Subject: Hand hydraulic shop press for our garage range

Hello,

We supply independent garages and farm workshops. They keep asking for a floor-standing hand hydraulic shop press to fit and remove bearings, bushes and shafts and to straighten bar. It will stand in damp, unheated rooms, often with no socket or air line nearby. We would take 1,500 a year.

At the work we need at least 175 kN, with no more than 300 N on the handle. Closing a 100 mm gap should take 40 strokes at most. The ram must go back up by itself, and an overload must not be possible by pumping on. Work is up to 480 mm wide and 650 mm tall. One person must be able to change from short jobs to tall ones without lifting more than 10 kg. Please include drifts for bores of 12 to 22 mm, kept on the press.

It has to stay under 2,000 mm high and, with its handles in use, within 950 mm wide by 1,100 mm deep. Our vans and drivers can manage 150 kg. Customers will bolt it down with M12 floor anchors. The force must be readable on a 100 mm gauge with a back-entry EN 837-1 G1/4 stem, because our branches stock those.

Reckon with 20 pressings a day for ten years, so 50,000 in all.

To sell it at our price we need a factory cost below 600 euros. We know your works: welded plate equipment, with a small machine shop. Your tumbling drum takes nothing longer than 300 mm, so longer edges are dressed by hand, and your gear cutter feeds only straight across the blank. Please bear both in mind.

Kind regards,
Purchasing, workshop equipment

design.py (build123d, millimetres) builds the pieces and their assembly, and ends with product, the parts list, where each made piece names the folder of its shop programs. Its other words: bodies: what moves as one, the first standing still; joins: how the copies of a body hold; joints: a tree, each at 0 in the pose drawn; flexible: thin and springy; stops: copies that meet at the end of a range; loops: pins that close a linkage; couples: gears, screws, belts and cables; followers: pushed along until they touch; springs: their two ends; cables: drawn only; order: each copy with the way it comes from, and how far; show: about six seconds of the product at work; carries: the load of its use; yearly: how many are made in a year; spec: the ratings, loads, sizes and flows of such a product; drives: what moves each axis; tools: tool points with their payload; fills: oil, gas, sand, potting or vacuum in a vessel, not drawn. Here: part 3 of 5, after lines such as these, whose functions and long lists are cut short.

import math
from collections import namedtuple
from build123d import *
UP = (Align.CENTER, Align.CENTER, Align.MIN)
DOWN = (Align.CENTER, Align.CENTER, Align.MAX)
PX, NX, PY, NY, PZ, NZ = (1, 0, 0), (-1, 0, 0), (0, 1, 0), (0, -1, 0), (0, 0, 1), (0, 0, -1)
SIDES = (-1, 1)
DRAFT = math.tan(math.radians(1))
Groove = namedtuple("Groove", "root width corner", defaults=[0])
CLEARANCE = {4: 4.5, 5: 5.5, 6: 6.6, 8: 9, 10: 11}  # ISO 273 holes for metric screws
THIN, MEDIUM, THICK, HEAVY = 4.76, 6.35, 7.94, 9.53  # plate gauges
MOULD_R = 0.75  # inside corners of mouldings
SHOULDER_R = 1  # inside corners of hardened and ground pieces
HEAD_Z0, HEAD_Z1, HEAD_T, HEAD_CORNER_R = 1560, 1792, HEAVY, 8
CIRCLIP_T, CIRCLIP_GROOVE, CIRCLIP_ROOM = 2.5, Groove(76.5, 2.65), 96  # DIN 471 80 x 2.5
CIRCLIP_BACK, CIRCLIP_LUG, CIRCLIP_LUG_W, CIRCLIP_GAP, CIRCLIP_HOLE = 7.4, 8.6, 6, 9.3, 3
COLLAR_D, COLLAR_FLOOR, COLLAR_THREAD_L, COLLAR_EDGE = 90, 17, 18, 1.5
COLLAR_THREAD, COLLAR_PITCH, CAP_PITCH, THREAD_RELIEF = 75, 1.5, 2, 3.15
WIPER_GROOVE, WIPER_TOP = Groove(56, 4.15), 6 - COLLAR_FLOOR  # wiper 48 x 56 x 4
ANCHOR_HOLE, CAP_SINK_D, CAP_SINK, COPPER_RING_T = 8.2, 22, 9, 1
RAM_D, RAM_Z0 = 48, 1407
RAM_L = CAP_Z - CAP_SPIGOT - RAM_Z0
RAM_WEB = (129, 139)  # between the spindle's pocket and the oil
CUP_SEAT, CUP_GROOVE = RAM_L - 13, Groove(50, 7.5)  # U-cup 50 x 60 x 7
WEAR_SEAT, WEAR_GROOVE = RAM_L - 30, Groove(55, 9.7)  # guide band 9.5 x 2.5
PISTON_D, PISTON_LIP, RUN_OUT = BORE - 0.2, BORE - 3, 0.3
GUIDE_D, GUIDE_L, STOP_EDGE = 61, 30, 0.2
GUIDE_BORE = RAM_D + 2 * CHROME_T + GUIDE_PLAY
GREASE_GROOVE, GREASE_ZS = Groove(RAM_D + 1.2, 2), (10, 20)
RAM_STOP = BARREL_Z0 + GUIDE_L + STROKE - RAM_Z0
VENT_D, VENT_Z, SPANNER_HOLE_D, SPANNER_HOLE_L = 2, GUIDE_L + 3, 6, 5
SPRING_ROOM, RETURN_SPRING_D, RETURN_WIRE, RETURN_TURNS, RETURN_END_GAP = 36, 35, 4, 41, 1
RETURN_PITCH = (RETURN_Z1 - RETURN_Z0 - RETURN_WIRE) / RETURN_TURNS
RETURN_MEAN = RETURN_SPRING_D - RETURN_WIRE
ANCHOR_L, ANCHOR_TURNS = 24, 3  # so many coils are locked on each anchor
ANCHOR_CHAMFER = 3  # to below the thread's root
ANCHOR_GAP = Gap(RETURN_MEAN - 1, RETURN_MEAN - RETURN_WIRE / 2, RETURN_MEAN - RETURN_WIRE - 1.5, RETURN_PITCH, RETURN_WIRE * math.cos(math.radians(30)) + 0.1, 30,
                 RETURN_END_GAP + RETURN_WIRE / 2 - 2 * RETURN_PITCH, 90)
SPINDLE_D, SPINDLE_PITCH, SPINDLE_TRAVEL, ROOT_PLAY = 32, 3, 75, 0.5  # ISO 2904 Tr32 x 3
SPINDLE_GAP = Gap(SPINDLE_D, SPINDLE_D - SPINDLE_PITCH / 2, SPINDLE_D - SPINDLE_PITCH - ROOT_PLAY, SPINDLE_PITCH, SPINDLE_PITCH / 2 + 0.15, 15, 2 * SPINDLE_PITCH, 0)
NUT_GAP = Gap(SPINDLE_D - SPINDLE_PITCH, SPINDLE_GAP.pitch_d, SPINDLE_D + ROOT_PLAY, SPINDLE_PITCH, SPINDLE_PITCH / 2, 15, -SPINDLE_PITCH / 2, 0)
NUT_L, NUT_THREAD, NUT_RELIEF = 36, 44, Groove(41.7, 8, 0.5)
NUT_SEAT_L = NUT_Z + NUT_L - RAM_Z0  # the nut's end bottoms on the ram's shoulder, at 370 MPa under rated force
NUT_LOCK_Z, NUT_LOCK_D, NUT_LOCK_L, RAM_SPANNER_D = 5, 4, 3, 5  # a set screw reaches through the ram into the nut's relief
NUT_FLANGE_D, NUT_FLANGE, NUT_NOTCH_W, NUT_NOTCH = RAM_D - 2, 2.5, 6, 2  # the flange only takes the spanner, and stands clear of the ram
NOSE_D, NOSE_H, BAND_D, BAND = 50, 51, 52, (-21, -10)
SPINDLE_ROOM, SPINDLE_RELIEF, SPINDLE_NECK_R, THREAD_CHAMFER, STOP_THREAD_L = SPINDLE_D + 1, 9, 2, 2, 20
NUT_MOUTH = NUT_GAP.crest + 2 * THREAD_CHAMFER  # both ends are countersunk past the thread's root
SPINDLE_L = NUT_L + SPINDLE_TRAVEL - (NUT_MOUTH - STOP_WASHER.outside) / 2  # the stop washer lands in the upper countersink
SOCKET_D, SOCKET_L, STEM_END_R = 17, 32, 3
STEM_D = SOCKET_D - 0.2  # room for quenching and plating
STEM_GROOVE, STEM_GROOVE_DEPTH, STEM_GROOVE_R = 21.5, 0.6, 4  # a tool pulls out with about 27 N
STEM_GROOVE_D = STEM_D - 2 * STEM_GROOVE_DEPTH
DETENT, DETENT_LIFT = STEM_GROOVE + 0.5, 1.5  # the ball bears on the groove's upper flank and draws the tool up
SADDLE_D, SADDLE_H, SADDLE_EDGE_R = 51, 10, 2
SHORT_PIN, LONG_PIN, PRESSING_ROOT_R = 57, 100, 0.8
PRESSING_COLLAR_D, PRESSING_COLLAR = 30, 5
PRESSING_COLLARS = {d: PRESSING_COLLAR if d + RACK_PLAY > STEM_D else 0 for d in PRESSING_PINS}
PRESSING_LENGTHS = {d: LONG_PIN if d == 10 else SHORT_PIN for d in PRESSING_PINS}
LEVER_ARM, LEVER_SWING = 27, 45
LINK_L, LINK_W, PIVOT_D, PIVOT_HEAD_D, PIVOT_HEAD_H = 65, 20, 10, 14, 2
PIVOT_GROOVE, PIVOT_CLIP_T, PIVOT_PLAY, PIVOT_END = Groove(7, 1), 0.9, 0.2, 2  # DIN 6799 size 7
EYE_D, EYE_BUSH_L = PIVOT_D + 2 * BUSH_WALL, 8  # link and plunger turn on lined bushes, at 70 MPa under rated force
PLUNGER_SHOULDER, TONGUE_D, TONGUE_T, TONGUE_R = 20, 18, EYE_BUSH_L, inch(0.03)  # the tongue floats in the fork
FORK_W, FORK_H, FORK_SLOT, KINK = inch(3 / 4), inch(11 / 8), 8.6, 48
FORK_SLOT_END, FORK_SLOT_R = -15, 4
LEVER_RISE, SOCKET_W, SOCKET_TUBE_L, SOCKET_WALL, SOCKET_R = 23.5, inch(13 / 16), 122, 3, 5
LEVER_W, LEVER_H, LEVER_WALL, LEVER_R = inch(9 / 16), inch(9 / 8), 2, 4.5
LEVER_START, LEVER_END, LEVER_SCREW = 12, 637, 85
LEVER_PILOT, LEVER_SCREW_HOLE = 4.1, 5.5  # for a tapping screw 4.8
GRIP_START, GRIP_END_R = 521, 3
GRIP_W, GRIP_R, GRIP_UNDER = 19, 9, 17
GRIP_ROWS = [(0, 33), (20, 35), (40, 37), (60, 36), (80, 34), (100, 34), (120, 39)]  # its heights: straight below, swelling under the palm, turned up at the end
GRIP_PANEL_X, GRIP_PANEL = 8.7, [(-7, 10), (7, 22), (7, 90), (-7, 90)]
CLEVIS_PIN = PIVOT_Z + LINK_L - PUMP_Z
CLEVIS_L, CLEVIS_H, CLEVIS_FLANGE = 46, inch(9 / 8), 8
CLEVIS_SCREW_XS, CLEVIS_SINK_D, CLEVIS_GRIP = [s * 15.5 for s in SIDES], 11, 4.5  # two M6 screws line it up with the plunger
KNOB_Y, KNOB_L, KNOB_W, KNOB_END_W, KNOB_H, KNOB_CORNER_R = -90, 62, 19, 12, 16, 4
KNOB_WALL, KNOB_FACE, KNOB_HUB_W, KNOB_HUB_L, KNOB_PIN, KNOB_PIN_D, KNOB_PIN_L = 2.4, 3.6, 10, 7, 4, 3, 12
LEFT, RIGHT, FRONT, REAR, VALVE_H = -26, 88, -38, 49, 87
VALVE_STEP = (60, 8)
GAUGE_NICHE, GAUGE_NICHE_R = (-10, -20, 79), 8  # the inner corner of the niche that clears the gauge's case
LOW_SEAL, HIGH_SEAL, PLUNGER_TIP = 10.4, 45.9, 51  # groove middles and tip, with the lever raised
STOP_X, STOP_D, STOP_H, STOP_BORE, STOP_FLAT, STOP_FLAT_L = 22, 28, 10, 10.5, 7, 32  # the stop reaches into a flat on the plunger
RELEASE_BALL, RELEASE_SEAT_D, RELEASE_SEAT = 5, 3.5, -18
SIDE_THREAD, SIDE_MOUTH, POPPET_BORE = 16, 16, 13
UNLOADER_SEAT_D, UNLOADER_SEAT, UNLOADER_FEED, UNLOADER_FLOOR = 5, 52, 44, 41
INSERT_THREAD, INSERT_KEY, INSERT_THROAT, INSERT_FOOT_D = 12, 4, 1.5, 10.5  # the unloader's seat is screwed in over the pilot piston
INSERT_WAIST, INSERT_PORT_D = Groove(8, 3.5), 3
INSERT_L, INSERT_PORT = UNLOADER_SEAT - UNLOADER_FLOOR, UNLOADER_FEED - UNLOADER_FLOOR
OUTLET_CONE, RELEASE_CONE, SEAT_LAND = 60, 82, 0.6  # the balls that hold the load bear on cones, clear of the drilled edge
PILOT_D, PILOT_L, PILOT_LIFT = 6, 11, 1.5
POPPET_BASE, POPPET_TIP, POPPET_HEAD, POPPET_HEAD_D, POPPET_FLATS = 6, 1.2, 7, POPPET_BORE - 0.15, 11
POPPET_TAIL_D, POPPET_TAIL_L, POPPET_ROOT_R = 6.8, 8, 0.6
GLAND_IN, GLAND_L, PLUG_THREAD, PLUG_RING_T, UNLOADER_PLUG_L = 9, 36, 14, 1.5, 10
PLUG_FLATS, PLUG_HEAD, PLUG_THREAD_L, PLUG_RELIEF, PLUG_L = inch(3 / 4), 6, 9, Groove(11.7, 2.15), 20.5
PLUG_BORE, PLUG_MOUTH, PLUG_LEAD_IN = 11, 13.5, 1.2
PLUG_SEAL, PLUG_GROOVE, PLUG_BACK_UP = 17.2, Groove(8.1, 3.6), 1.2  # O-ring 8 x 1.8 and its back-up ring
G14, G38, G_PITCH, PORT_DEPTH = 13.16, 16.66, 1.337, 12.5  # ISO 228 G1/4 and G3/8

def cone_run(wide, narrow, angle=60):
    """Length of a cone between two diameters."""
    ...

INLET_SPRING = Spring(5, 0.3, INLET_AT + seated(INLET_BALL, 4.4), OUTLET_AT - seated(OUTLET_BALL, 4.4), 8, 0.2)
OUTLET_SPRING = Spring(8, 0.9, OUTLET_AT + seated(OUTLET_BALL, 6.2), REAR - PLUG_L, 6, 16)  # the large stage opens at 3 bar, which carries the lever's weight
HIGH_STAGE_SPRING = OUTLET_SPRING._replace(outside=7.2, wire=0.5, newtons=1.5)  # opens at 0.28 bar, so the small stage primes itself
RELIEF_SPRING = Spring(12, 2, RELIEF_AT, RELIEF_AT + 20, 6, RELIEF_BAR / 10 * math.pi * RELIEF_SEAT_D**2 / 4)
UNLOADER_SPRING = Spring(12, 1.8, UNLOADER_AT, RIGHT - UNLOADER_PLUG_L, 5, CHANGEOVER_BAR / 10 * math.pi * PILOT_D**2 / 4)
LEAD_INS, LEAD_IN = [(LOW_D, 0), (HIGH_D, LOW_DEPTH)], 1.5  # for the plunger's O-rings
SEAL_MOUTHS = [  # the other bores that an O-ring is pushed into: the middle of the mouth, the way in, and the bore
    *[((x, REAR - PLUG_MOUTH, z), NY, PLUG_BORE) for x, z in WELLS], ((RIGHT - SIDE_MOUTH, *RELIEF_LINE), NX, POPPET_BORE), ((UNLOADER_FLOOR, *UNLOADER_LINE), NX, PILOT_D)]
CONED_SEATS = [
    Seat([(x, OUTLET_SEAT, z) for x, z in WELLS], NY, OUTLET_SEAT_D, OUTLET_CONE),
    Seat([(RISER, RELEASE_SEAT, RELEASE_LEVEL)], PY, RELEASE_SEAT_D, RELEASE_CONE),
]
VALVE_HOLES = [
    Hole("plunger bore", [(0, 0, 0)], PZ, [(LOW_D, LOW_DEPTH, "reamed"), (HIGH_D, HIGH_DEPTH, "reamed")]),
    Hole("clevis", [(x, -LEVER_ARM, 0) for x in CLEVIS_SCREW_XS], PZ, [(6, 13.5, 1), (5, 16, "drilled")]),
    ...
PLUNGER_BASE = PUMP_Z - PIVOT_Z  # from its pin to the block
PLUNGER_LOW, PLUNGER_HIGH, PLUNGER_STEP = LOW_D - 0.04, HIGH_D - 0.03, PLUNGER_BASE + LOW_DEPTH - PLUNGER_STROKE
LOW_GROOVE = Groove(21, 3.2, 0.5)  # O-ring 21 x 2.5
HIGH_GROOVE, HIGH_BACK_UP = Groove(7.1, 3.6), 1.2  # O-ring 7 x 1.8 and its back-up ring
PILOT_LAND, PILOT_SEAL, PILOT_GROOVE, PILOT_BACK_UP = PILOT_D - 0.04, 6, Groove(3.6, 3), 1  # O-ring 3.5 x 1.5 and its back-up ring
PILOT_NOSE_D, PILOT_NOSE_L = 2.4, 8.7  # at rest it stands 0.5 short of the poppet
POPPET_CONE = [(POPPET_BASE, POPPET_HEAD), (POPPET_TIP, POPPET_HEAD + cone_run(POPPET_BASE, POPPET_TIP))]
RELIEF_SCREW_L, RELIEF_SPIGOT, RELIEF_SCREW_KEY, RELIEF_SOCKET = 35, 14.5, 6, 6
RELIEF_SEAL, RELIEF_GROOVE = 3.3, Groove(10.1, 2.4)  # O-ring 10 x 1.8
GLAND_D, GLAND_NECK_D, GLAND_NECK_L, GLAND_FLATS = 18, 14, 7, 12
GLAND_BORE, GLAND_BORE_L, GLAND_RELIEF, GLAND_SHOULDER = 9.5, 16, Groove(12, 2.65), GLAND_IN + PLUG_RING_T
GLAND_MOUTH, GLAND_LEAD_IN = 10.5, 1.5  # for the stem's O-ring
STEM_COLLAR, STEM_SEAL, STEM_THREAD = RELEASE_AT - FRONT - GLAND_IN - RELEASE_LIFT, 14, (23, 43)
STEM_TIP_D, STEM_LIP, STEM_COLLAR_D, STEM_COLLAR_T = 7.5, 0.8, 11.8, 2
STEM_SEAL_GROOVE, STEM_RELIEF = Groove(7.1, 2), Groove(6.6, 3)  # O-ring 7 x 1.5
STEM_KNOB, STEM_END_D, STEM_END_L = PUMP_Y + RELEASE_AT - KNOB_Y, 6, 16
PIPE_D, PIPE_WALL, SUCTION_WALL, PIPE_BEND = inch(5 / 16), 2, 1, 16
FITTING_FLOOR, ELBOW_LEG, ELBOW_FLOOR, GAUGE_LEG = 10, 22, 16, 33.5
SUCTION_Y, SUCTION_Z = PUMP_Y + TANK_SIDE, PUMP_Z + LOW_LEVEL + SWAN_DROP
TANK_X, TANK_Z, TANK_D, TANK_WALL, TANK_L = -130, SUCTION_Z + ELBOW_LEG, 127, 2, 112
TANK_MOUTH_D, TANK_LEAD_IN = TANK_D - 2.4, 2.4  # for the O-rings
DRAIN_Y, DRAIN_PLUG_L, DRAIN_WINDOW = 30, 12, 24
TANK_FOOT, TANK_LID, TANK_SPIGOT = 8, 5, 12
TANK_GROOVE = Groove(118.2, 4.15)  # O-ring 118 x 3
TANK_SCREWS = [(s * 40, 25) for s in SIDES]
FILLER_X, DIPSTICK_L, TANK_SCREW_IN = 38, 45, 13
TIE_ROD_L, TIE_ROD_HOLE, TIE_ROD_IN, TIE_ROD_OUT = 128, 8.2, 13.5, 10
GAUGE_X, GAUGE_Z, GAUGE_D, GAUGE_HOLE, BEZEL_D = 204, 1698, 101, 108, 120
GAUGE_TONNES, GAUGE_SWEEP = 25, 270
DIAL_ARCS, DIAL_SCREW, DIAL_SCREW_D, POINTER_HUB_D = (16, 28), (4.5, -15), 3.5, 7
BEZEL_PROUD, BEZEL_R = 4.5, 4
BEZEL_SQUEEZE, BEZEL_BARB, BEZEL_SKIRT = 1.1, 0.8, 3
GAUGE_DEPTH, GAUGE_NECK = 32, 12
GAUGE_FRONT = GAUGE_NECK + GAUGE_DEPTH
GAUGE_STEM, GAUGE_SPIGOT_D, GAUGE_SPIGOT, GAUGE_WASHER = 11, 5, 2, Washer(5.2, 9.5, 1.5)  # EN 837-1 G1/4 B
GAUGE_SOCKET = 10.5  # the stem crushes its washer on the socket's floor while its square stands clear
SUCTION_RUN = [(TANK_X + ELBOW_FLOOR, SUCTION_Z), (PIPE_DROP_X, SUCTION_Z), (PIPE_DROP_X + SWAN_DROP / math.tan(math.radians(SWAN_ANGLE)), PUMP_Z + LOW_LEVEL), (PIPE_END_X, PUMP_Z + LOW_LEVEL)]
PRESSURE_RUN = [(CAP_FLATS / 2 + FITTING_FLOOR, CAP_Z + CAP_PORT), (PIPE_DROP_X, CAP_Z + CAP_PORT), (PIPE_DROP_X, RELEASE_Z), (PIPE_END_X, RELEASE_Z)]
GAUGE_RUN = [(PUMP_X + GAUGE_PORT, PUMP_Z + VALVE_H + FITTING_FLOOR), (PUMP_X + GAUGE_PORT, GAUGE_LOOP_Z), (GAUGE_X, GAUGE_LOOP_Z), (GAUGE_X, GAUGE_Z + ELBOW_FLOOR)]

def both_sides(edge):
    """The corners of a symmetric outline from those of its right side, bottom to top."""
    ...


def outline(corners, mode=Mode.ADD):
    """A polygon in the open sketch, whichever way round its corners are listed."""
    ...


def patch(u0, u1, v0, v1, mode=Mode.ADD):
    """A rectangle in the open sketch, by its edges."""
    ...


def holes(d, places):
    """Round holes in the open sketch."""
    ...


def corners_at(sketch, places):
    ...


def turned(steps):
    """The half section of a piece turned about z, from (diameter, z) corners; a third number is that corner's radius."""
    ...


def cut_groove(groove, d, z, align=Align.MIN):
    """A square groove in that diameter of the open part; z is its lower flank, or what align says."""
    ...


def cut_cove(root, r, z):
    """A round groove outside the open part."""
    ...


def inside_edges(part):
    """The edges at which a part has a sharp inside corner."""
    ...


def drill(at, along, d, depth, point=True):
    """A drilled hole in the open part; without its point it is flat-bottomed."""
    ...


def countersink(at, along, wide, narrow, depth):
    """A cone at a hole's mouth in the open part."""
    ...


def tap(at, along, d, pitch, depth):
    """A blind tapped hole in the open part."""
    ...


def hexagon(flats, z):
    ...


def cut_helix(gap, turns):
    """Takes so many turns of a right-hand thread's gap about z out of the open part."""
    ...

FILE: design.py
def make_collar():
    """Bears the whole force when the ram is pumped to the end of its stroke."""
    bore = RAM_D + 0.6
    with BuildPart() as collar:
        revolve(turned([(bore, -COLLAR_FLOOR), (COLLAR_D, -COLLAR_FLOOR), (COLLAR_D, COLLAR_THREAD_L), (COLLAR_THREAD, COLLAR_THREAD_L), (COLLAR_THREAD, 0), (bore, 0)]), Axis.Z)
        chamfer(collar.edges().filter_by(GeomType.CIRCLE).group_by(SortBy.RADIUS)[-1], COLLAR_EDGE)
        cut_groove(Groove(COLLAR_THREAD + 0.5, THREAD_RELIEF), COLLAR_THREAD, 0)
        cut_groove(WIPER_GROOVE, bore, WIPER_TOP, Align.MAX)
        drill((0, COLLAR_D / 2, -COLLAR_FLOOR / 2), NY, SPANNER_HOLE_D, SPANNER_HOLE_L)  # for a pin spanner
    return collar.part


def make_ram_guide():
    """Guides the ram and ends its stroke; its grooves are packed with grease."""
    with BuildPart() as guide:
        Cylinder((GUIDE_D - 0.04) / 2, GUIDE_L, align=UP)
        Cylinder(GUIDE_BORE / 2, GUIDE_L, align=UP, mode=Mode.SUBTRACT)
        chamfer(guide.edges().filter_by(GeomType.CIRCLE), STOP_EDGE)
        for z in GREASE_ZS:
            cut_groove(GREASE_GROOVE, GUIDE_BORE, z, Align.CENTER)
    return guide.part


def make_ram():
    cup_end = CUP_SEAT + CUP_GROOVE.width
    with BuildPart() as ram:
        revolve(turned([(0, RAM_WEB[0]), (SPINDLE_ROOM, RAM_WEB[0]), (SPINDLE_ROOM, NUT_SEAT_L), (NUT_THREAD, NUT_SEAT_L), (NUT_THREAD, 0),  # M44 x 1.5
                        (RAM_D - 1.5, 0), (RAM_D, 2), (RAM_D, RAM_STOP), (PISTON_D - 2 * STOP_EDGE, RAM_STOP), (PISTON_D, RAM_STOP + STOP_EDGE), (PISTON_D, cup_end),
                        (PISTON_LIP, cup_end), (PISTON_LIP, RAM_L - 3), (PISTON_LIP - 3, RAM_L), (SPRING_ROOM, RAM_L), (SPRING_ROOM, RAM_WEB[1]), (0, RAM_WEB[1])]), Axis.Z)
        cut_groove(Groove(NUT_THREAD + 0.4, THREAD_RELIEF), NUT_THREAD, NUT_SEAT_L, Align.MAX)
        cut_groove(WEAR_GROOVE, PISTON_D, WEAR_SEAT)
        cut_groove(CUP_GROOVE, PISTON_D, CUP_SEAT)
        cut_groove(Groove(RAM_D - 2 * RUN_OUT, 2), RAM_D, RAM_STOP, Align.MAX)  # run-out for the wheel
        drill((0, 0, RAM_WEB[0]), PZ, ANCHOR_HOLE, RAM_WEB[1] - RAM_WEB[0])
        drill((0, 0, NUT_LOCK_Z), PY, NUT_LOCK_D, RAM_D)  # M4
        drill((0, 0, NUT_LOCK_Z), NX, RAM_SPANNER_D, RAM_D)  # a pin spanner holds the ram while the nut is tightened
    return ram.part


def anchor_blank():
    with BuildPart(mode=Mode.PRIVATE) as blank:
        Cylinder(ANCHOR_GAP.crest / 2, ANCHOR_L, align=UP)
        chamfer(blank.edges().filter_by(GeomType.CIRCLE), ANCHOR_CHAMFER)
        drill((0, 0, 0), PZ, 8, ANCHOR_L)  # M8
    return blank.part


def make_spring_anchor():
    """Screws into the spring's end coils."""
    with BuildPart() as anchor:
        add(anchor_blank())
        cut_helix(ANCHOR_GAP, ANCHOR_TURNS + 3)
    return anchor.part


def ring(inside, outside, height):
    with BuildPart() as part:
        with BuildSketch():
            Circle(outside / 2)
            Circle(inside / 2, mode=Mode.SUBTRACT)
        extrude(amount=height)
    return part.part


def split_ring(inside, outside, height, gap=0.3):
    with BuildPart() as part:
        add(ring(inside, outside, height))
        Box(outside, gap, height, align=(Align.MIN, Align.CENTER, Align.MIN), mode=Mode.SUBTRACT)
    return part.part


def coil(spring):
    return ring(spring.outside - 2 * spring.wire, spring.outside, spring.end - spring.start)


def make_return_spring():
    with BuildPart() as spring:
        with BuildLine() as path:
            Helix(RETURN_PITCH, RETURN_TURNS * RETURN_PITCH, RETURN_MEAN / 2, (0, 0, RETURN_WIRE / 2))
        with BuildSketch(Plane(path.line @ 0, z_dir=path.line % 0)):
            Circle(RETURN_WIRE / 2)
        sweep(path=path.line, is_frenet=True)
    return spring.part


def nut_blank():
    with BuildPart(mode=Mode.PRIVATE) as blank:
        revolve(turned([(NUT_GAP.crest, THREAD_CHAMFER), (NUT_MOUTH, 0), (NUT_FLANGE_D, 0), (NUT_FLANGE_D, NUT_FLANGE), (NUT_THREAD, NUT_FLANGE),
                        (NUT_THREAD, NUT_L - 1), (NUT_THREAD - 2, NUT_L), (NUT_MOUTH, NUT_L), (NUT_GAP.crest, NUT_L - THREAD_CHAMFER)]), Axis.Z)
        cut_groove(NUT_RELIEF, NUT_THREAD, NUT_FLANGE)
    return blank.part


def make_spindle_nut():
    with BuildPart() as nut:
        add(nut_blank())
        cut_helix(NUT_GAP, NUT_L // SPINDLE_PITCH + 1)
        with BuildSketch():  # for a hook spanner
            with PolarLocations(NUT_FLANGE_D / 2, 2):
                Rectangle(2 * NUT_NOTCH, NUT_NOTCH_W)
        extrude(amount=NUT_FLANGE, mode=Mode.SUBTRACT)
    return nut.part


def spindle_blank():
    neck = SPINDLE_D - 2 * SPINDLE_NECK_R
    with BuildPart(mode=Mode.PRIVATE) as blank:
        revolve(turned([(0, SOCKET_L - NOSE_H), (SOCKET_D, SOCKET_L - NOSE_H), (SOCKET_D, 1 - NOSE_H), (SOCKET_D + 2, -NOSE_H), (NOSE_D - 2, -NOSE_H), (NOSE_D, 1 - NOSE_H),
                        (NOSE_D, BAND[0] - 1), (BAND_D, BAND[0]), (BAND_D, BAND[1]), (NOSE_D, BAND[1] + 1), (NOSE_D, -1.5), (NOSE_D - 3, 0),  # knurled band
                        (neck, 0, SPINDLE_NECK_R), (neck, SPINDLE_RELIEF), (SPINDLE_D, SPINDLE_RELIEF + THREAD_CHAMFER),
                        (SPINDLE_D, SPINDLE_L - THREAD_CHAMFER), (neck, SPINDLE_L), (0, SPINDLE_L)]), Axis.Z)
    return blank.part


def make_spindle():
    with BuildPart() as spindle:
        add(spindle_blank())
        cut_helix(SPINDLE_GAP, int(SPINDLE_L / SPINDLE_PITCH))
        tap((0, 0, SPINDLE_L), NZ, 10, 1.5, STOP_THREAD_L)
        drill((0, 0, DETENT - NOSE_H), PY, 8, NOSE_D)  # M8 for the ball plunger
    return spindle.part


def nose_tool(working_end, stem_length):
    """A tool whose stem clicks into the nose's socket."""
    with BuildPart() as tool:
        revolve(turned([*working_end, (STEM_D, stem_length, STEM_END_R), (0, stem_length)]), Axis.Z)
        cut_cove(STEM_GROOVE_D, STEM_GROOVE_R, STEM_GROOVE)
    return tool.part


def make_saddle():
    """Bears on the nose's face."""
    return nose_tool([(0, -SADDLE_H), (SADDLE_D, -SADDLE_H, SADDLE_EDGE_R), (SADDLE_D, -1), (SADDLE_D - 2, 0), (STEM_D, 0, PRESSING_ROOT_R)], SOCKET_L - 1)


def make_pressing_pin(d):
    """A thin pin bears on the socket's floor, a thick one by its collar on the nose's face.
    The short ones take from 4 t (d12) to 20 t (d25), a third of what would bend or crush them; the long drift takes 1 t."""
    length, collar = PRESSING_LENGTHS[d], PRESSING_COLLARS[d]
    tip = [(0, -length), (d - 0.8, -length), (d, 0.4 - length), (d, -collar, PRESSING_ROOT_R)]
    if collar:
        return nose_tool([*tip, (PRESSING_COLLAR_D, -collar), (PRESSING_COLLAR_D, -1), (PRESSING_COLLAR_D - 2, 0), (STEM_D, 0, PRESSING_ROOT_R)], SOCKET_L - 1)
    return nose_tool([*tip, (STEM_D, 0)], SOCKET_L)


# ================================================================ pump
def make_valve_block():
    with BuildPart() as block:
        with BuildSketch(Plane.XZ.offset(-REAR)):
            outline([(LEFT, 0), (VALVE_STEP[0], 0), VALVE_STEP, (RIGHT, VALVE_STEP[1]), (RIGHT, VALVE_H), (LEFT, VALVE_H)])
        extrude(amount=REAR - FRONT)
        with BuildSketch(Plane(GAUGE_NICHE)):
            RectangleRounded(GAUGE_D, GAUGE_D, GAUGE_NICHE_R, align=Align.MAX)
        extrude(amount=VALVE_H, mode=Mode.SUBTRACT)
        for hole in VALVE_HOLES:
            for mouth in hole.mouths:
                for d, depth, how in hole.steps:
                    drill(mouth, hole.way, d, depth, point=how == "drilled")
        for d, z in LEAD_INS:
            countersink((0, 0, z), PZ, d + LEAD_IN, d, cone_run(LEAD_IN, 0))
        for mouth, way, d in SEAL_MOUTHS:
            countersink(mouth, way, d + PLUG_LEAD_IN, d, cone_run(PLUG_LEAD_IN, 0))
        for seat in CONED_SEATS:
            for mouth in seat.mouths:
                countersink(mouth, seat.way, seat.d + SEAT_LAND, seat.d, cone_run(SEAT_LAND, 0, seat.angle))
    return block.part


def make_plunger():
    """Measured from its pin. Its step bottoms in the bore to end the working stroke; the end of its flat lands on the stop to end the suction stroke."""
    low, high, step, tip, end = PLUNGER_LOW, PLUNGER_HIGH, PLUNGER_STEP, PLUNGER_BASE + PLUNGER_TIP, -TONGUE_D / 2
    neck = high - 2 * RUN_OUT
    with BuildPart() as plunger:
        revolve(turned([(0, end), (TONGUE_D, end), (TONGUE_D, PLUNGER_SHOULDER), (low - 2, PLUNGER_SHOULDER), (low, PLUNGER_SHOULDER + 1), (low, step - 1), (low - 2, step),
                        (neck + 2 * SHOULDER_R, step), (high, step + SHOULDER_R), (high, tip - 1), (high - 1, tip), (0, tip)]), Axis.Z)
        cut_cove(neck, SHOULDER_R, step + SHOULDER_R)  # run-out for the wheel
        cut_groove(LOW_GROOVE, low, PLUNGER_BASE + LOW_SEAL, Align.CENTER)
        cut_groove(HIGH_GROOVE, high, PLUNGER_BASE + HIGH_SEAL, Align.CENTER)
        with BuildSketch(Plane.XZ) as cheeks:  # the tongue that lies in the fork
            for s in SIDES:
                patch(s * TONGUE_T / 2, s * low, end, PLUNGER_SHOULDER)
            fillet(corners_at(cheeks, both_sides([(TONGUE_T / 2, PLUNGER_SHOULDER)])), TONGUE_R)
        extrude(amount=low, both=True, mode=Mode.SUBTRACT)
        with BuildSketch(Plane.XZ):  # the flat
            with Locations((STOP_FLAT, PLUNGER_BASE)):
                RectangleRounded(low, STOP_FLAT_L, TONGUE_R, align=(Align.MIN, Align.MAX))
        extrude(amount=low, both=True, mode=Mode.SUBTRACT)
        drill((-low, 0, 0), PX, EYE_D, 2 * low)  # H7 for the bush
    return plunger.part


def make_plunger_stop():
    return ring(STOP_BORE, STOP_D, STOP_H)


def make_poppet():
    """Measured from the face that its spring bears on. Its head is guided in a reamed bore, and the oil passes its flats."""
    with BuildPart() as poppet:
        revolve(turned([(0, -POPPET_TAIL_L), (POPPET_TAIL_D, -POPPET_TAIL_L, POPPET_ROOT_R), (POPPET_TAIL_D, 0, POPPET_ROOT_R),
                        (POPPET_HEAD_D, 0), (POPPET_HEAD_D, POPPET_HEAD - 0.8), (POPPET_HEAD_D - 1.6, POPPET_HEAD), *POPPET_CONE, (0, POPPET_CONE[1][1])]), Axis.Z)
        with BuildSketch():
            for s in SIDES:
                patch(-POPPET_BORE, POPPET_BORE, s * POPPET_FLATS / 2, s * POPPET_BORE)
        extrude(amount=POPPET_HEAD, mode=Mode.SUBTRACT)
    return poppet.part

def make_pilot_piston():
    """Measured from its shoulder; the cylinder's pressure acts on its back, and its nose lifts the unloader's poppet."""
    with BuildPart() as piston:
        revolve(turned([(0, -PILOT_NOSE_L), (PILOT_NOSE_D, -PILOT_NOSE_L), (PILOT_NOSE_D, 0, POPPET_ROOT_R), (PILOT_LAND - 0.6, 0), (PILOT_LAND, 0.8),
                        (PILOT_LAND, PILOT_L - 1), (PILOT_LAND - 1.2, PILOT_L), (0, PILOT_L)]), Axis.Z)
        cut_groove(PILOT_GROOVE, PILOT_LAND, PILOT_SEAL, Align.CENTER)
    return piston.part


def make_unloader_seat():
    """Measured from its foot, which ends the pilot's travel. The large stage's oil comes in at its waist and leaves through its key hole."""
    with BuildPart() as seat:  # M12 x 1
        revolve(turned([(0, 0), (INSERT_FOOT_D, 0), (INSERT_FOOT_D, INSERT_PORT), (INSERT_THREAD, INSERT_PORT),
                        (INSERT_THREAD, INSERT_L - 0.7), (INSERT_THREAD - 1.4, INSERT_L), (0, INSERT_L)]), Axis.Z)
        cut_groove(INSERT_WAIST, INSERT_THREAD, INSERT_PORT, Align.CENTER)
        drill((0, 0, INSERT_L), NZ, UNLOADER_SEAT_D, INSERT_THROAT, point=False)
        extrude(hexagon(INSERT_KEY, 0), amount=INSERT_L, mode=Mode.SUBTRACT)
        drill((0, -INSERT_THREAD, INSERT_PORT), PY, INSERT_PORT_D, 2 * INSERT_THREAD)
    return seat.part


def valve_plug_blank():
    corners, spigot = PLUG_FLATS / math.cos(math.radians(30)), PLUG_BORE - 0.06
    with BuildPart(mode=Mode.PRIVATE) as blank:
        revolve(turned([(0, PLUG_HEAD), (PLUG_FLATS - 1, PLUG_HEAD), (corners, PLUG_HEAD - 1.2), (corners, 0), (PLUG_THREAD, 0), (PLUG_THREAD, 1.5 - PLUG_THREAD_L),  # M14 x 1.5
                        (spigot, -PLUG_THREAD_L), (spigot, 0.5 - PLUG_L), (spigot - 1, -PLUG_L), (0, -PLUG_L)]), Axis.Z)
        cut_groove(PLUG_RELIEF, PLUG_THREAD, 0, Align.MAX)
        cut_groove(PLUG_GROOVE, spigot, -PLUG_SEAL, Align.CENTER)
    return blank.part


def make_valve_plug():
    """Measured from under its head. Its spigot seals in the reamed bore, so the thread only has to hold it in."""
    with BuildPart() as plug:
        add(valve_plug_blank())
        extrude(hexagon(PLUG_FLATS, 0), amount=PLUG_L, both=True, mode=Mode.INTERSECT)
    return plug.part


def make_relief_screw():
    """Measured from the end that bears on the spring. Its spigot seals in the poppet's bore, so it is set with the press running."""
    spigot = POPPET_BORE - 0.1
    with BuildPart() as screw:  # M16 x 1.5
        revolve(turned([(0, 0), (spigot - 1, 0), (spigot, 0.5), (spigot, RELIEF_SPIGOT), (SIDE_THREAD, RELIEF_SPIGOT + 1.5),
                        (SIDE_THREAD, RELIEF_SCREW_L - 1), (SIDE_THREAD - 2, RELIEF_SCREW_L), (0, RELIEF_SCREW_L)]), Axis.Z)
        cut_groove(RELIEF_GROOVE, spigot, RELIEF_SEAL, Align.CENTER)
        drill((0, 0, RELIEF_SCREW_L), NZ, RELIEF_SCREW_KEY - 0.1, RELIEF_SOCKET + 2)  # room for the broach's chips
        extrude(hexagon(RELIEF_SCREW_KEY, RELIEF_SCREW_L), amount=-RELIEF_SOCKET, mode=Mode.SUBTRACT)
    return screw.part


def make_inlet_spring():
    return coil(INLET_SPRING)


def make_outlet_spring():
    return coil(OUTLET_SPRING)


def make_high_stage_spring():
    return coil(HIGH_STAGE_SPRING)


def make_relief_spring():
    return coil(RELIEF_SPRING)


def make_unloader_spring():
    return coil(UNLOADER_SPRING)


def make_release_gland():
    """Measured from its inner end: M14 x 1.5 outside, M8 x 1 inside; its shoulder seals on a copper ring."""
    neck = GLAND_L - GLAND_NECK_L
    with BuildPart() as gland:
        revolve(turned([(0, 0), (GLAND_RELIEF.root, 0), (PLUG_THREAD, 1), (PLUG_THREAD, GLAND_SHOULDER), (GLAND_D, GLAND_SHOULDER), (GLAND_D, neck - 1), (GLAND_D - 2, neck),
                        (GLAND_NECK_D, neck), (GLAND_NECK_D, GLAND_L - 0.5), (GLAND_NECK_D - 1, GLAND_L), (0, GLAND_L)]), Axis.Z)
        cut_groove(GLAND_RELIEF, PLUG_THREAD, GLAND_SHOULDER, Align.MAX)
        with BuildSketch(Plane.XY.offset(neck)):  # spanner flats
            for s in SIDES:
                patch(-GLAND_D, GLAND_D, s * GLAND_FLATS / 2, s * GLAND_D)
        extrude(amount=GLAND_NECK_L, mode=Mode.SUBTRACT)
        drill((0, 0, 0), PZ, 8, GLAND_L)
        drill((0, 0, 0), PZ, GLAND_BORE, GLAND_BORE_L, point=False)
        countersink((0, 0, 0), PZ, GLAND_MOUTH, GLAND_BORE, GLAND_LEAD_IN)
    return gland.part


def make_release_stem():
    """Measured from the centre of the ball in its tip; its collar keeps it from being screwed out."""
    land, (first, last), end, collar = GLAND_BORE - 0.1, STEM_THREAD, STEM_KNOB + STEM_END_L, STEM_COLLAR - STEM_COLLAR_T
    with BuildPart() as stem:
        revolve(turned([(0, -STEM_LIP), (STEM_TIP_D, -STEM_LIP), (STEM_TIP_D, collar), (STEM_COLLAR_D, collar), (STEM_COLLAR_D, STEM_COLLAR), (land, STEM_COLLAR),
                        (land, first), (8, first), (8, last - 1),  # M8 x 1
                        (STEM_END_D, last), (STEM_END_D, end - 0.5), (STEM_END_D - 1, end), (0, end)]), Axis.Z)
        cut_groove(STEM_SEAL_GROOVE, land, STEM_SEAL, Align.CENTER)
        cut_groove(STEM_RELIEF, land, first, Align.MAX)
        drill((0, 0, -STEM_LIP), PZ, RELEASE_BALL, STEM_LIP + RELEASE_BALL / 2, point=False)
        drill((0, -STEM_END_D, STEM_KNOB + KNOB_PIN), PY, KNOB_PIN_D, 2 * STEM_END_D)
    return stem.part


def knob_wing(wall, face):
    """The wing's outer form, or, less its wall and face, the room in it."""
    with BuildPart(mode=Mode.PRIVATE) as wing:
        for rise in (0, KNOB_H - face):
            middle, end, half = (size / 2 - wall - DRAFT * rise for size in (KNOB_W, KNOB_END_W, KNOB_L))
            with BuildSketch(Plane.XY.offset(KNOB_HUB_L + rise)) as section:
                with BuildLine():
                    for s in SIDES:
                        ThreePointArc((s * end, -half), (s * middle, 0), (s * end, half))
                        Line((-end, s * half), (end, s * half))
                make_face()
                fillet(section.vertices(), KNOB_CORNER_R - wall)
        loft(ruled=True)
        fillet(wing.edges().group_by(Axis.Z)[-1], KNOB_WALL + MOULD_R - wall)
    return wing.part


def knob_moulding():
    """Measured from the end of its hub."""
    floor = KNOB_HUB_L + KNOB_H - KNOB_FACE
    lean = 0.55 * DRAFT * floor
    with BuildPart() as knob:
        add(knob_wing(0, 0))
        add(knob_wing(KNOB_WALL, KNOB_FACE), mode=Mode.SUBTRACT)  # cored from behind
        with BuildSketch():  # the hub is long the way its pin lies
            SlotOverall(KNOB_PIN_L, KNOB_HUB_W, rotation=90)
        extrude(amount=floor, taper=-0.55)
        Cone(STEM_END_D / 2 + lean, STEM_END_D / 2, floor, align=UP, mode=Mode.SUBTRACT)
        fillet(inside_edges(knob.part), MOULD_R)
    return knob.part


def make_release_knob():
    with BuildPart() as knob:
        add(knob_moulding())
        drill((0, -KNOB_W, KNOB_PIN), PY, KNOB_PIN_D, 2 * KNOB_W)
    return knob.part


def make_clevis():
    """The lever's fulcrum; its flange is screwed under the valve block."""
    with BuildPart() as clevis:
        with BuildSketch(Plane.XZ):
            outline(both_sides([(FORK_SLOT / 2, -CLEVIS_FLANGE), (FORK_SLOT / 2, -CLEVIS_H), (FORK_W / 2, -CLEVIS_H), (FORK_W / 2, -CLEVIS_FLANGE),
                                (CLEVIS_L / 2, -CLEVIS_FLANGE), (CLEVIS_L / 2, 0)]))
        extrude(amount=FORK_W / 2, both=True)
        for x in CLEVIS_SCREW_XS:
            drill((x, 0, 0), NZ, CLEARANCE[6], CLEVIS_FLANGE)
            drill((x, 0, -CLEVIS_GRIP), NZ, CLEVIS_SINK_D, CLEVIS_FLANGE)
        drill((-FORK_W, 0, CLEVIS_PIN), PX, PIVOT_D, 2 * FORK_W)
    return clevis.part


def make_link():
    with BuildPart() as link:
        with BuildSketch(Plane.YZ):
            with Locations((0, LINK_L / 2)):
                SlotCenterToCenter(LINK_L, LINK_W, rotation=90)
            holes(EYE_D, [(0, 0), (0, LINK_L)])  # H7 for the bushes
        extrude(amount=THICK / 2, both=True)
    return link.part


def make_pivot_pin():
    d = PIVOT_D - 0.05
    with BuildPart() as pin:
        Cylinder(PIVOT_HEAD_D / 2, PIVOT_HEAD_H, align=DOWN)
        Cylinder(d / 2, FORK_W + PIVOT_PLAY + PIVOT_GROOVE.width + PIVOT_END, align=UP)
        chamfer([pin.edges().sort_by(Axis.Z)[i] for i in (0, -1)], 0.5)
        cut_groove(PIVOT_GROOVE, d, FORK_W + PIVOT_PLAY)
    return pin.part


def make_lever_fork():
    """Measured from the link's pin."""
    mitre = FORK_H / 2 * math.tan(math.radians(LEVER_RISE / 2))
    with BuildPart() as fork:
        with BuildSketch(Plane.YZ):
            outline([(-KINK - mitre, -FORK_H / 2), (LEVER_ARM, -FORK_H / 2), (LEVER_ARM, FORK_H / 2), (mitre - KINK, FORK_H / 2)])
            with Locations((LEVER_ARM, 0)):
                Circle(FORK_H / 2)
            holes(PIVOT_D, [(0, 0), (LEVER_ARM, 0)])
        extrude(amount=FORK_W / 2, both=True)
        with BuildSketch():
            with Locations((0, FORK_SLOT_END)):
                RectangleRounded(FORK_SLOT, 3 * LEVER_ARM, FORK_SLOT_R, align=(Align.CENTER, Align.MIN))
        extrude(amount=FORK_H, both=True, mode=Mode.SUBTRACT)
    return fork.part


def make_lever_socket():
    half = math.radians(LEVER_RISE / 2)
    with BuildPart() as socket:
        with BuildSketch(Plane.XY.offset(SOCKET_TUBE_L)):
            RectangleRounded(SOCKET_W, FORK_H, SOCKET_R)
            RectangleRounded(SOCKET_W - 2 * SOCKET_WALL, FORK_H - 2 * SOCKET_WALL, SOCKET_R - SOCKET_WALL, mode=Mode.SUBTRACT)
        extrude(amount=-SOCKET_TUBE_L - FORK_H)
        split(bisect_by=Plane((0, 0, 0), PX, (0, -math.sin(half), math.cos(half))), keep=Keep.TOP)
        drill((0, 0, LEVER_SCREW), NY, LEVER_SCREW_HOLE, FORK_H)
    return socket.part


def make_lever():
    with BuildPart() as lever:
        with BuildSketch():
            RectangleRounded(LEVER_W, LEVER_H, LEVER_R)
            RectangleRounded(LEVER_W - 2 * LEVER_WALL, LEVER_H - 2 * LEVER_WALL, LEVER_R - LEVER_WALL, mode=Mode.SUBTRACT)
        extrude(amount=LEVER_END - LEVER_START)
        drill((0, 0, LEVER_SCREW - LEVER_START), NY, LEVER_PILOT, LEVER_H)
    return lever.part


def grip_room():
    """A little smaller than the lever, which stretches it."""
    with BuildPart(mode=Mode.PRIVATE) as room:
        with BuildSketch():
            RectangleRounded(LEVER_W - 0.6, LEVER_H - 0.8, LEVER_R)
        extrude(amount=LEVER_END - GRIP_START)
    return room.part


def make_grip():
    with BuildPart() as grip:
        for z, h in GRIP_ROWS:
            with BuildSketch(Plane((0, -GRIP_UNDER, z))):
                RectangleRounded(GRIP_W, h, GRIP_R, align=(Align.CENTER, Align.MIN))
        loft()
        fillet(grip.edges().group_by(Axis.Z)[-1], GRIP_END_R)
        add(grip_room(), mode=Mode.SUBTRACT)
        for s in SIDES:  # sunken side panels
            with BuildSketch(Plane.YZ.offset(s * GRIP_PANEL_X)):
                outline(GRIP_PANEL)
            extrude(amount=s * LEVER_W, mode=Mode.SUBTRACT)
    return grip.part


# ================================================================ tank, pipes and gauge
def tank_end(flange):
    """The tank's base or lid without its holes, measured from its outer face."""
    spigot, top = TANK_D - 2 * TANK_WALL - 0.4, flange + TANK_SPIGOT
    with BuildPart(mode=Mode.PRIVATE) as end:
        revolve(turned([(0, 0), (TANK_D - 2, 0), (TANK_D - 1, 0.5), (TANK_D - 1, flange), (spigot, flange), (spigot, top - 1), (spigot - 1, top), (0, top)]), Axis.Z)
        cut_groove(TANK_GROOVE, spigot, flange + TANK_SPIGOT / 2, Align.CENTER)
    return end.part


def make_tank_base():
    with BuildPart() as base:
        add(tank_end(TANK_FOOT))
        drill((0, SUCTION_Y, 0), PZ, G14, TANK_FOOT + TANK_SPIGOT)  # G1/4: elbow below, strainer above
        drill((0, DRAIN_Y, 0), PZ, PLUG_THREAD, TANK_FOOT + TANK_SPIGOT)  # M14 x 1.5, the drain
        tap((0, 0, TANK_FOOT + TANK_SPIGOT), NZ, 8, 1.25, TIE_ROD_IN)
        for x, y in TANK_SCREWS:
            tap((x, y, 0), PZ, 6, 1, TANK_SCREW_IN)
    return base.part


def make_tank_lid():
    with BuildPart() as lid:
        add(tank_end(TANK_LID))
        drill((0, 0, 0), PZ, TIE_ROD_HOLE, TANK_LID + TANK_SPIGOT)
        drill((FILLER_X, 0, 0), PZ, G38, TANK_LID + TANK_SPIGOT)  # G3/8
    return lid.part


def make_tank_tube():
    bore = TANK_D - 2 * TANK_WALL
    with BuildPart() as tube:
        add(ring(bore, TANK_D, TANK_L))
        for z, way in ((0, PZ), (TANK_L, NZ)):
            countersink((0, 0, z), way, TANK_MOUTH_D, bore, TANK_LEAD_IN)
    return tube.part


def bent_pipe(run, wall=PIPE_WALL):
    """Measured from its first end."""
    corners = [(x - run[0][0], z - run[0][1]) for x, z in run]
    with BuildPart() as pipe:
        with BuildLine(Plane.XZ) as path:
            FilletPolyline(*corners, radius=PIPE_BEND)
        with BuildSketch(Plane((0, 0, 0), z_dir=(corners[1][0], 0, corners[1][1]))):
            Circle(PIPE_D / 2)
            Circle(PIPE_D / 2 - wall, mode=Mode.SUBTRACT)
        sweep(path=path.line)
    return pipe.part


def make_suction_pipe():
    return bent_pipe(SUCTION_RUN, SUCTION_WALL)


def make_pressure_pipe():
    """From the cylinder's cap down to the valve block."""
    return bent_pipe(PRESSURE_RUN)


def make_gauge_pipe():
    return bent_pipe(GAUGE_RUN)


def make_gauge_bezel():
    """A rubber ring that snaps into the head plate and grips the gauge; measured from the plate's face."""
    grip, barb, back = GAUGE_D - 2 * BEZEL_SQUEEZE, GAUGE_HOLE + 2 * BEZEL_BARB, -HEAD_T - BEZEL_SKIRT
    with BuildPart() as bezel:
        revolve(turned([(GAUGE_D, -1), (grip, -2.5), (grip, -HEAD_T), (GAUGE_D, back), (GAUGE_HOLE - 1, back), (barb, -HEAD_T - 0.6), (barb, -HEAD_T),
                        (GAUGE_HOLE, -HEAD_T), (GAUGE_HOLE, 0), (BEZEL_D, 0), (BEZEL_D, BEZEL_PROUD, BEZEL_R), (GAUGE_D, BEZEL_PROUD, BEZEL_R)]), Axis.Z)
    return bezel.part


# ================================================================ bought parts
def make_gauge_case():
    """Back-entry gauge 100, measured from the shoulder of its G1/4 stem."""
    with BuildPart() as case:
        revolve(turned([(0, 0), (3, 0), (3, -GAUGE_STEM - GAUGE_SPIGOT), (GAUGE_SPIGOT_D, -GAUGE_STEM - GAUGE_SPIGOT), (GAUGE_SPIGOT_D, -GAUGE_STEM),
                        (G14 - 1.4, -GAUGE_STEM), (G14, 0.7 - GAUGE_STEM), (G14, 0), (16, 0), (16, GAUGE_NECK), (GAUGE_D - 9, GAUGE_NECK), (GAUGE_D - 5, GAUGE_NECK + 2),
                        (GAUGE_D - 5, GAUGE_FRONT - 11), (GAUGE_D, GAUGE_FRONT - 11), (GAUGE_D, GAUGE_FRONT - 1), (GAUGE_D - 2, GAUGE_FRONT),
                        (GAUGE_D - 7, GAUGE_FRONT), (GAUGE_D - 7, GAUGE_FRONT - 1), (GAUGE_D - 4, GAUGE_FRONT - 1), (GAUGE_D - 4, GAUGE_FRONT - 3), (GAUGE_D - 9, GAUGE_FRONT - 3),
                        (GAUGE_D - 11, GAUGE_FRONT - 6.5), (GAUGE_D - 7, GAUGE_FRONT - 6.5), (GAUGE_D - 7, GAUGE_FRONT - 7), (0, GAUGE_FRONT - 7)]), Axis.Z)
        Box(17, 17, GAUGE_NECK, align=UP)
    return case.part


def make_gauge_dial():
    with BuildPart() as dial:
        with BuildSketch(Plane.XY.offset(GAUGE_FRONT - 7)):
            Circle((GAUGE_D - 7) / 2)
            with PolarLocations(36, 2 * GAUGE_TONNES + 1, 90 - GAUGE_SWEEP / 2, GAUGE_SWEEP, endpoint=True):
                Rectangle(7, 1.2, mode=Mode.SUBTRACT)  # half tonnes
            with PolarLocations(33.5, GAUGE_TONNES // 5 + 1, 90 - GAUGE_SWEEP / 2, GAUGE_SWEEP, endpoint=True):
                Rectangle(12, 1.8, mode=Mode.SUBTRACT)  # five tonnes
            Circle(1, mode=Mode.SUBTRACT)
        extrude(amount=0.5)
        face = Plane.XY.offset(GAUGE_FRONT - 6.5)
        with BuildSketch(face):  # the scales' arcs, and the inner scale's ticks
            for r in DIAL_ARCS:
                SlotArc(Edge.make_circle(r, start_angle=90 - GAUGE_SWEEP / 2, end_angle=90 + GAUGE_SWEEP / 2), 1)
            with PolarLocations(DIAL_ARCS[0] + 1.5, 2 * GAUGE_TONNES // 5 + 1, 90 - GAUGE_SWEEP / 2, GAUGE_SWEEP, endpoint=True):
                Rectangle(3, 0.8)
        extrude(amount=-0.3, mode=Mode.SUBTRACT)
        with BuildSketch(face):  # the slotted heads of its two screws
            with Locations(*both_sides([DIAL_SCREW])):
                Circle(DIAL_SCREW_D / 2)
                Rectangle(0.5, DIAL_SCREW_D + 1, mode=Mode.SUBTRACT)
        extrude(amount=0.8)
    return dial.part


def make_gauge_window():
    with BuildPart() as window:
        with Locations((0, 0, GAUGE_FRONT - 3)):
            Cylinder(GAUGE_D / 2 - 2, 2, align=UP)
    return window.part


def make_gauge_pointer():
    with BuildPart() as pointer:
        with BuildSketch(Plane.XY.offset(GAUGE_FRONT - 5)):
            Circle(4)
            with Locations(Rot(0, 0, GAUGE_SWEEP / 2)):
                outline(both_sides([(2, -12), (0.4, 35)]))
        extrude(amount=0.6)
        with Locations((0, 0, GAUGE_FRONT - 7)):
            Cylinder(0.97, 2, align=UP)
        with Locations((0, 0, GAUGE_FRONT - 5)):
            Cylinder(POINTER_HUB_D / 2, 1.5, align=UP)
        fillet(pointer.edges().group_by(Axis.Z)[-1], 0.7)
    return pointer.part


def tube_end(plane, floor):
    """The threaded end, cutting ring and nut of a tube fitting, in the open part; the tube bottoms at floor."""
    with Locations(plane):
        Cylinder(7, floor + 4, align=UP)
    extrude(plane * hexagon(19, floor), amount=14, dir=plane.z_dir)
    drill(plane.origin + plane.z_dir * floor, plane.z_dir, PIPE_D, 14, point=False)


def make_straight_fitting():
    with BuildPart() as fitting:
        Cylinder(G14 / 2, 11, align=DOWN)
        extrude(hexagon(19, 0), amount=7)
        tube_end(Plane.XY, FITTING_FLOOR)
        Cylinder(2.5, 60, mode=Mode.SUBTRACT)
    return fitting.part


def make_tank_elbow():
    with BuildPart() as elbow:
        Cylinder(G14 / 2, 11, align=DOWN)
        extrude(hexagon(19, 0), amount=6)
        Box(15, 15, ELBOW_LEG + 7.5, align=UP)
        tube_end(Plane((0, 0, ELBOW_LEG), PZ, PX), ELBOW_FLOOR)
        drill((0, 0, -11), PZ, 6, ELBOW_LEG + 14)
        drill((0, 0, ELBOW_LEG), PX, 5, ELBOW_FLOOR, point=False)
    return elbow.part


def make_gauge_elbow():
    """Its nut swivels on the body, so the dial is held upright while the joint is tightened; the two are drawn as one"""
    with BuildPart() as elbow:
        extrude(hexagon(19, 0), amount=17)
        Cylinder(5, GAUGE_LEG, align=UP)
        with Locations((0, 0, GAUGE_LEG)):
            Box(15, 15, 15)
        tube_end(Plane((0, 0, GAUGE_LEG), PZ, PX), ELBOW_FLOOR)
        drill((0, 0, 0), PZ, G14, GAUGE_SOCKET, point=False)
        drill((0, 0, 0), PZ, GAUGE_SPIGOT_D + 0.5, GAUGE_SOCKET + GAUGE_SPIGOT)
        drill((0, 0, 0), PZ, 4.5, GAUGE_LEG + 2)
        drill((0, 0, GAUGE_LEG), PX, 4, ELBOW_FLOOR, point=False)
    return elbow.part


def make_strainer():
    with BuildPart() as strainer:
        Cylinder(G14 / 2, 8, align=DOWN)
        extrude(hexagon(17, 0), amount=4)
        Cylinder(7.5, 24, align=UP)
        drill((0, 0, -8), PZ, 9, 30, point=False)
        for z in (9, 17):  # windows behind the gauze
            drill((-10, 0, z), PX, 6, 20)
    return strainer.part


def make_filler_plug():
    with BuildPart() as plug:
        Cylinder(G38 / 2, 10, align=DOWN)
        extrude(hexagon(22, 0), amount=6)
        with Locations((0, 0, 6)):
            Cylinder(13, 9, align=UP)
        fillet(plug.edges().group_by(Axis.Z)[-1], 2)
        Cylinder(2, DIPSTICK_L, align=DOWN)
        drill((0, 4.5, -10), PZ, 3, 14)  # the tank breathes under the cap
        drill((0, 4.5, 3), PY, 2, 8)
    return plug.part


def shank(d, length):
    return turned([(0, 0), (d, 0), (d, 0.6 - length), (d - 1.2, -length), (0, -length)])


def hex_bolt(d, length):
    flats, head = {6: (10, 4), 8: (13, 5.3), 10: (16, 6.4)}[d]
    with BuildPart() as bolt:
        extrude(hexagon(flats, 0), amount=head)
        Cone(flats / 2 + 1.4 * head, flats / 2 - 0.2, head, align=UP, mode=Mode.INTERSECT)
        revolve(shank(d, length), Axis.Z)
    return bolt.part


def cap_screw(d, length):
    across, key = {6: (10, 5), 8: (13, 6), 10: (16, 8)}[d]
    with BuildPart() as screw:
        Cylinder(across / 2, d, align=UP)
        chamfer(screw.edges().group_by(Axis.Z)[-1], 0.09 * d)
        extrude(hexagon(key, d), amount=-0.55 * d, mode=Mode.SUBTRACT)
        revolve(shank(d, length), Axis.Z)
    return screw.part


def button_screw(d, length):
    across, head, key = {4: (7.6, 2.2, 2.5), 5: (9.5, 2.75, 3), 6: (10.5, 3.3, 4)}[d]
    with BuildPart() as screw:
        Cylinder(across / 2, head, align=UP)
        fillet(screw.edges().group_by(Axis.Z)[-1], 0.8 * head)
        extrude(hexagon(key, head), amount=-0.6 * head, mode=Mode.SUBTRACT)
        revolve(shank(d, length), Axis.Z)
    return screw.part


def tapping_screw(length):
    with BuildPart() as screw:  # 4.8
        Cylinder(4.55, 3.9, align=UP)
        fillet(screw.edges().group_by(Axis.Z)[-1], 2)
        with BuildSketch(Plane.XY.offset(3.9)):
            Rectangle(4.6, 1)
            Rectangle(1, 4.6)
        extrude(amount=-2, mode=Mode.SUBTRACT)
        revolve(turned([(0, 0), (4.8, 0), (4.8, 3.8 - length), (1, -length), (0, -length)]), Axis.Z)
    return screw.part


def set_screw(d, length):
    """Also a DIN 906 plug."""
    with BuildPart() as screw:
        revolve(shank(d, length), Axis.Z)
        extrude(hexagon(d / 2, 0), amount=-min(length / 2, 6), mode=Mode.SUBTRACT)
    return screw.part


def make_drain_plug():
    with BuildPart() as plug:  # DIN 908 M14 x 1.5
        revolve(turned([(0, 3), (18, 3), (19, 2.5), (19, 0), (PLUG_THREAD, 0), (PLUG_THREAD, 1 - DRAIN_PLUG_L), (PLUG_THREAD - 2, -DRAIN_PLUG_L), (0, -DRAIN_PLUG_L)]), Axis.Z)
        extrude(hexagon(6, 3), amount=-7, mode=Mode.SUBTRACT)
    return plug.part


def hex_nut(d, insert=0):
    flats, height = {6: (10, 5.2), 8: (13, 6.8), 16: (24, 8)}[d]
    with BuildPart() as nut:
        extrude(hexagon(flats, 0), amount=height)
        Cylinder(0.45 * flats, height + insert, align=UP)
        Cylinder(d / 2, height + insert, align=UP, mode=Mode.SUBTRACT)
    return nut.part


def make_dome_nut():
    with BuildPart() as nut:  # M8
        Cylinder(6.15, 16, align=UP)
        fillet(nut.edges().group_by(Axis.Z)[-1], 6)
        extrude(hexagon(13, 0), amount=6.4)
        Cylinder(4, 9.6, align=UP, mode=Mode.SUBTRACT)
    return nut.part


def make_tie_rod():
    with BuildPart() as rod:
        revolve(shank(8, TIE_ROD_L), Axis.Z)
    return rod.part


def e_clip(groove, outside, t):
    with BuildPart() as clip:
        with BuildSketch():
            Circle(outside / 2)
            Circle(groove / 2, mode=Mode.SUBTRACT)
            patch(0, outside, -0.42 * groove, 0.42 * groove, Mode.SUBTRACT)
        extrude(amount=t)
    return clip.part


def make_barrel_circlip():
    inner, across = CIRCLIP_GROOVE.root / 2, (CIRCLIP_GAP + CIRCLIP_LUG_W) / 2
    with BuildPart() as clip:
        with BuildSketch() as face:
            with Locations((0, 0.2 * CIRCLIP_BACK)):  # the ring thins toward its lugs
                Circle(inner + 0.8 * CIRCLIP_BACK)
            with Locations(*both_sides([(across, -0.6 * inner)])):
                Rectangle(CIRCLIP_LUG_W, inner, align=(Align.CENTER, Align.MAX))
            Circle(inner + CIRCLIP_LUG, mode=Mode.INTERSECT)
            Circle(inner, mode=Mode.SUBTRACT)
            Rectangle(CIRCLIP_GAP, 2 * inner, align=(Align.CENTER, Align.MAX), mode=Mode.SUBTRACT)
            fillet(face.vertices(), 0.15 * CIRCLIP_BACK)
            holes(CIRCLIP_HOLE, both_sides([(across, -math.sqrt((inner + CIRCLIP_LUG - CIRCLIP_HOLE) ** 2 - across**2))]))
        extrude(amount=CIRCLIP_T)
    return clip.part


def spring_pin(d, length, taper):
    with BuildPart() as pin:
        Cylinder(d / 2, length, align=DOWN)
        chamfer(pin.edges().filter_by(GeomType.CIRCLE), taper, 0.1 * d)
        Cylinder(0.3 * d, length, align=DOWN, mode=Mode.SUBTRACT)
        with Locations((0, -d / 2, 0)):
            Box(0.12 * d, d, length, align=DOWN, mode=Mode.SUBTRACT)
    return pin.part


def flanged_bush(d, length):
    with BuildPart() as bush:
        revolve(turned([(d, 1), (d + 8, 1), (d + 8, 0), (d + 2, 0), (d + 2, 1.6 - length), (d + 1.6, 1 - length), (d, 1 - length)]), Axis.Z)
    return bush.part


def ball(d):
    with BuildPart() as part:
        Sphere(d / 2)
    return part.part


def o_ring(bore, cord):
    with BuildPart() as part:
        Torus((bore + cord) / 2, cord / 2)
    return part.part


def make_piston_cup():
    with BuildPart() as cup:  # 50 x 60 x 7, lips toward +z
        revolve(turned([(55, 3.9), (53, 7), (50.4, 7), (49.2, 5.7), (50.5, 2.8), (50.2, 0.4), (50.7, 0), (59.3, 0), (59.8, 0.4), (59.5, 2.8), (60.8, 5.7), (59.6, 7), (57, 7)]), Axis.Z)
    return cup.part


def make_wiper():
    with BuildPart() as wiper:
        revolve(turned([(RAM_D, 0), (RAM_D + 8, 0), (RAM_D + 8, 4), (RAM_D + 2, 4), (RAM_D + 2, 2.5), (RAM_D, 1)]), Axis.Z)
    return wiper.part
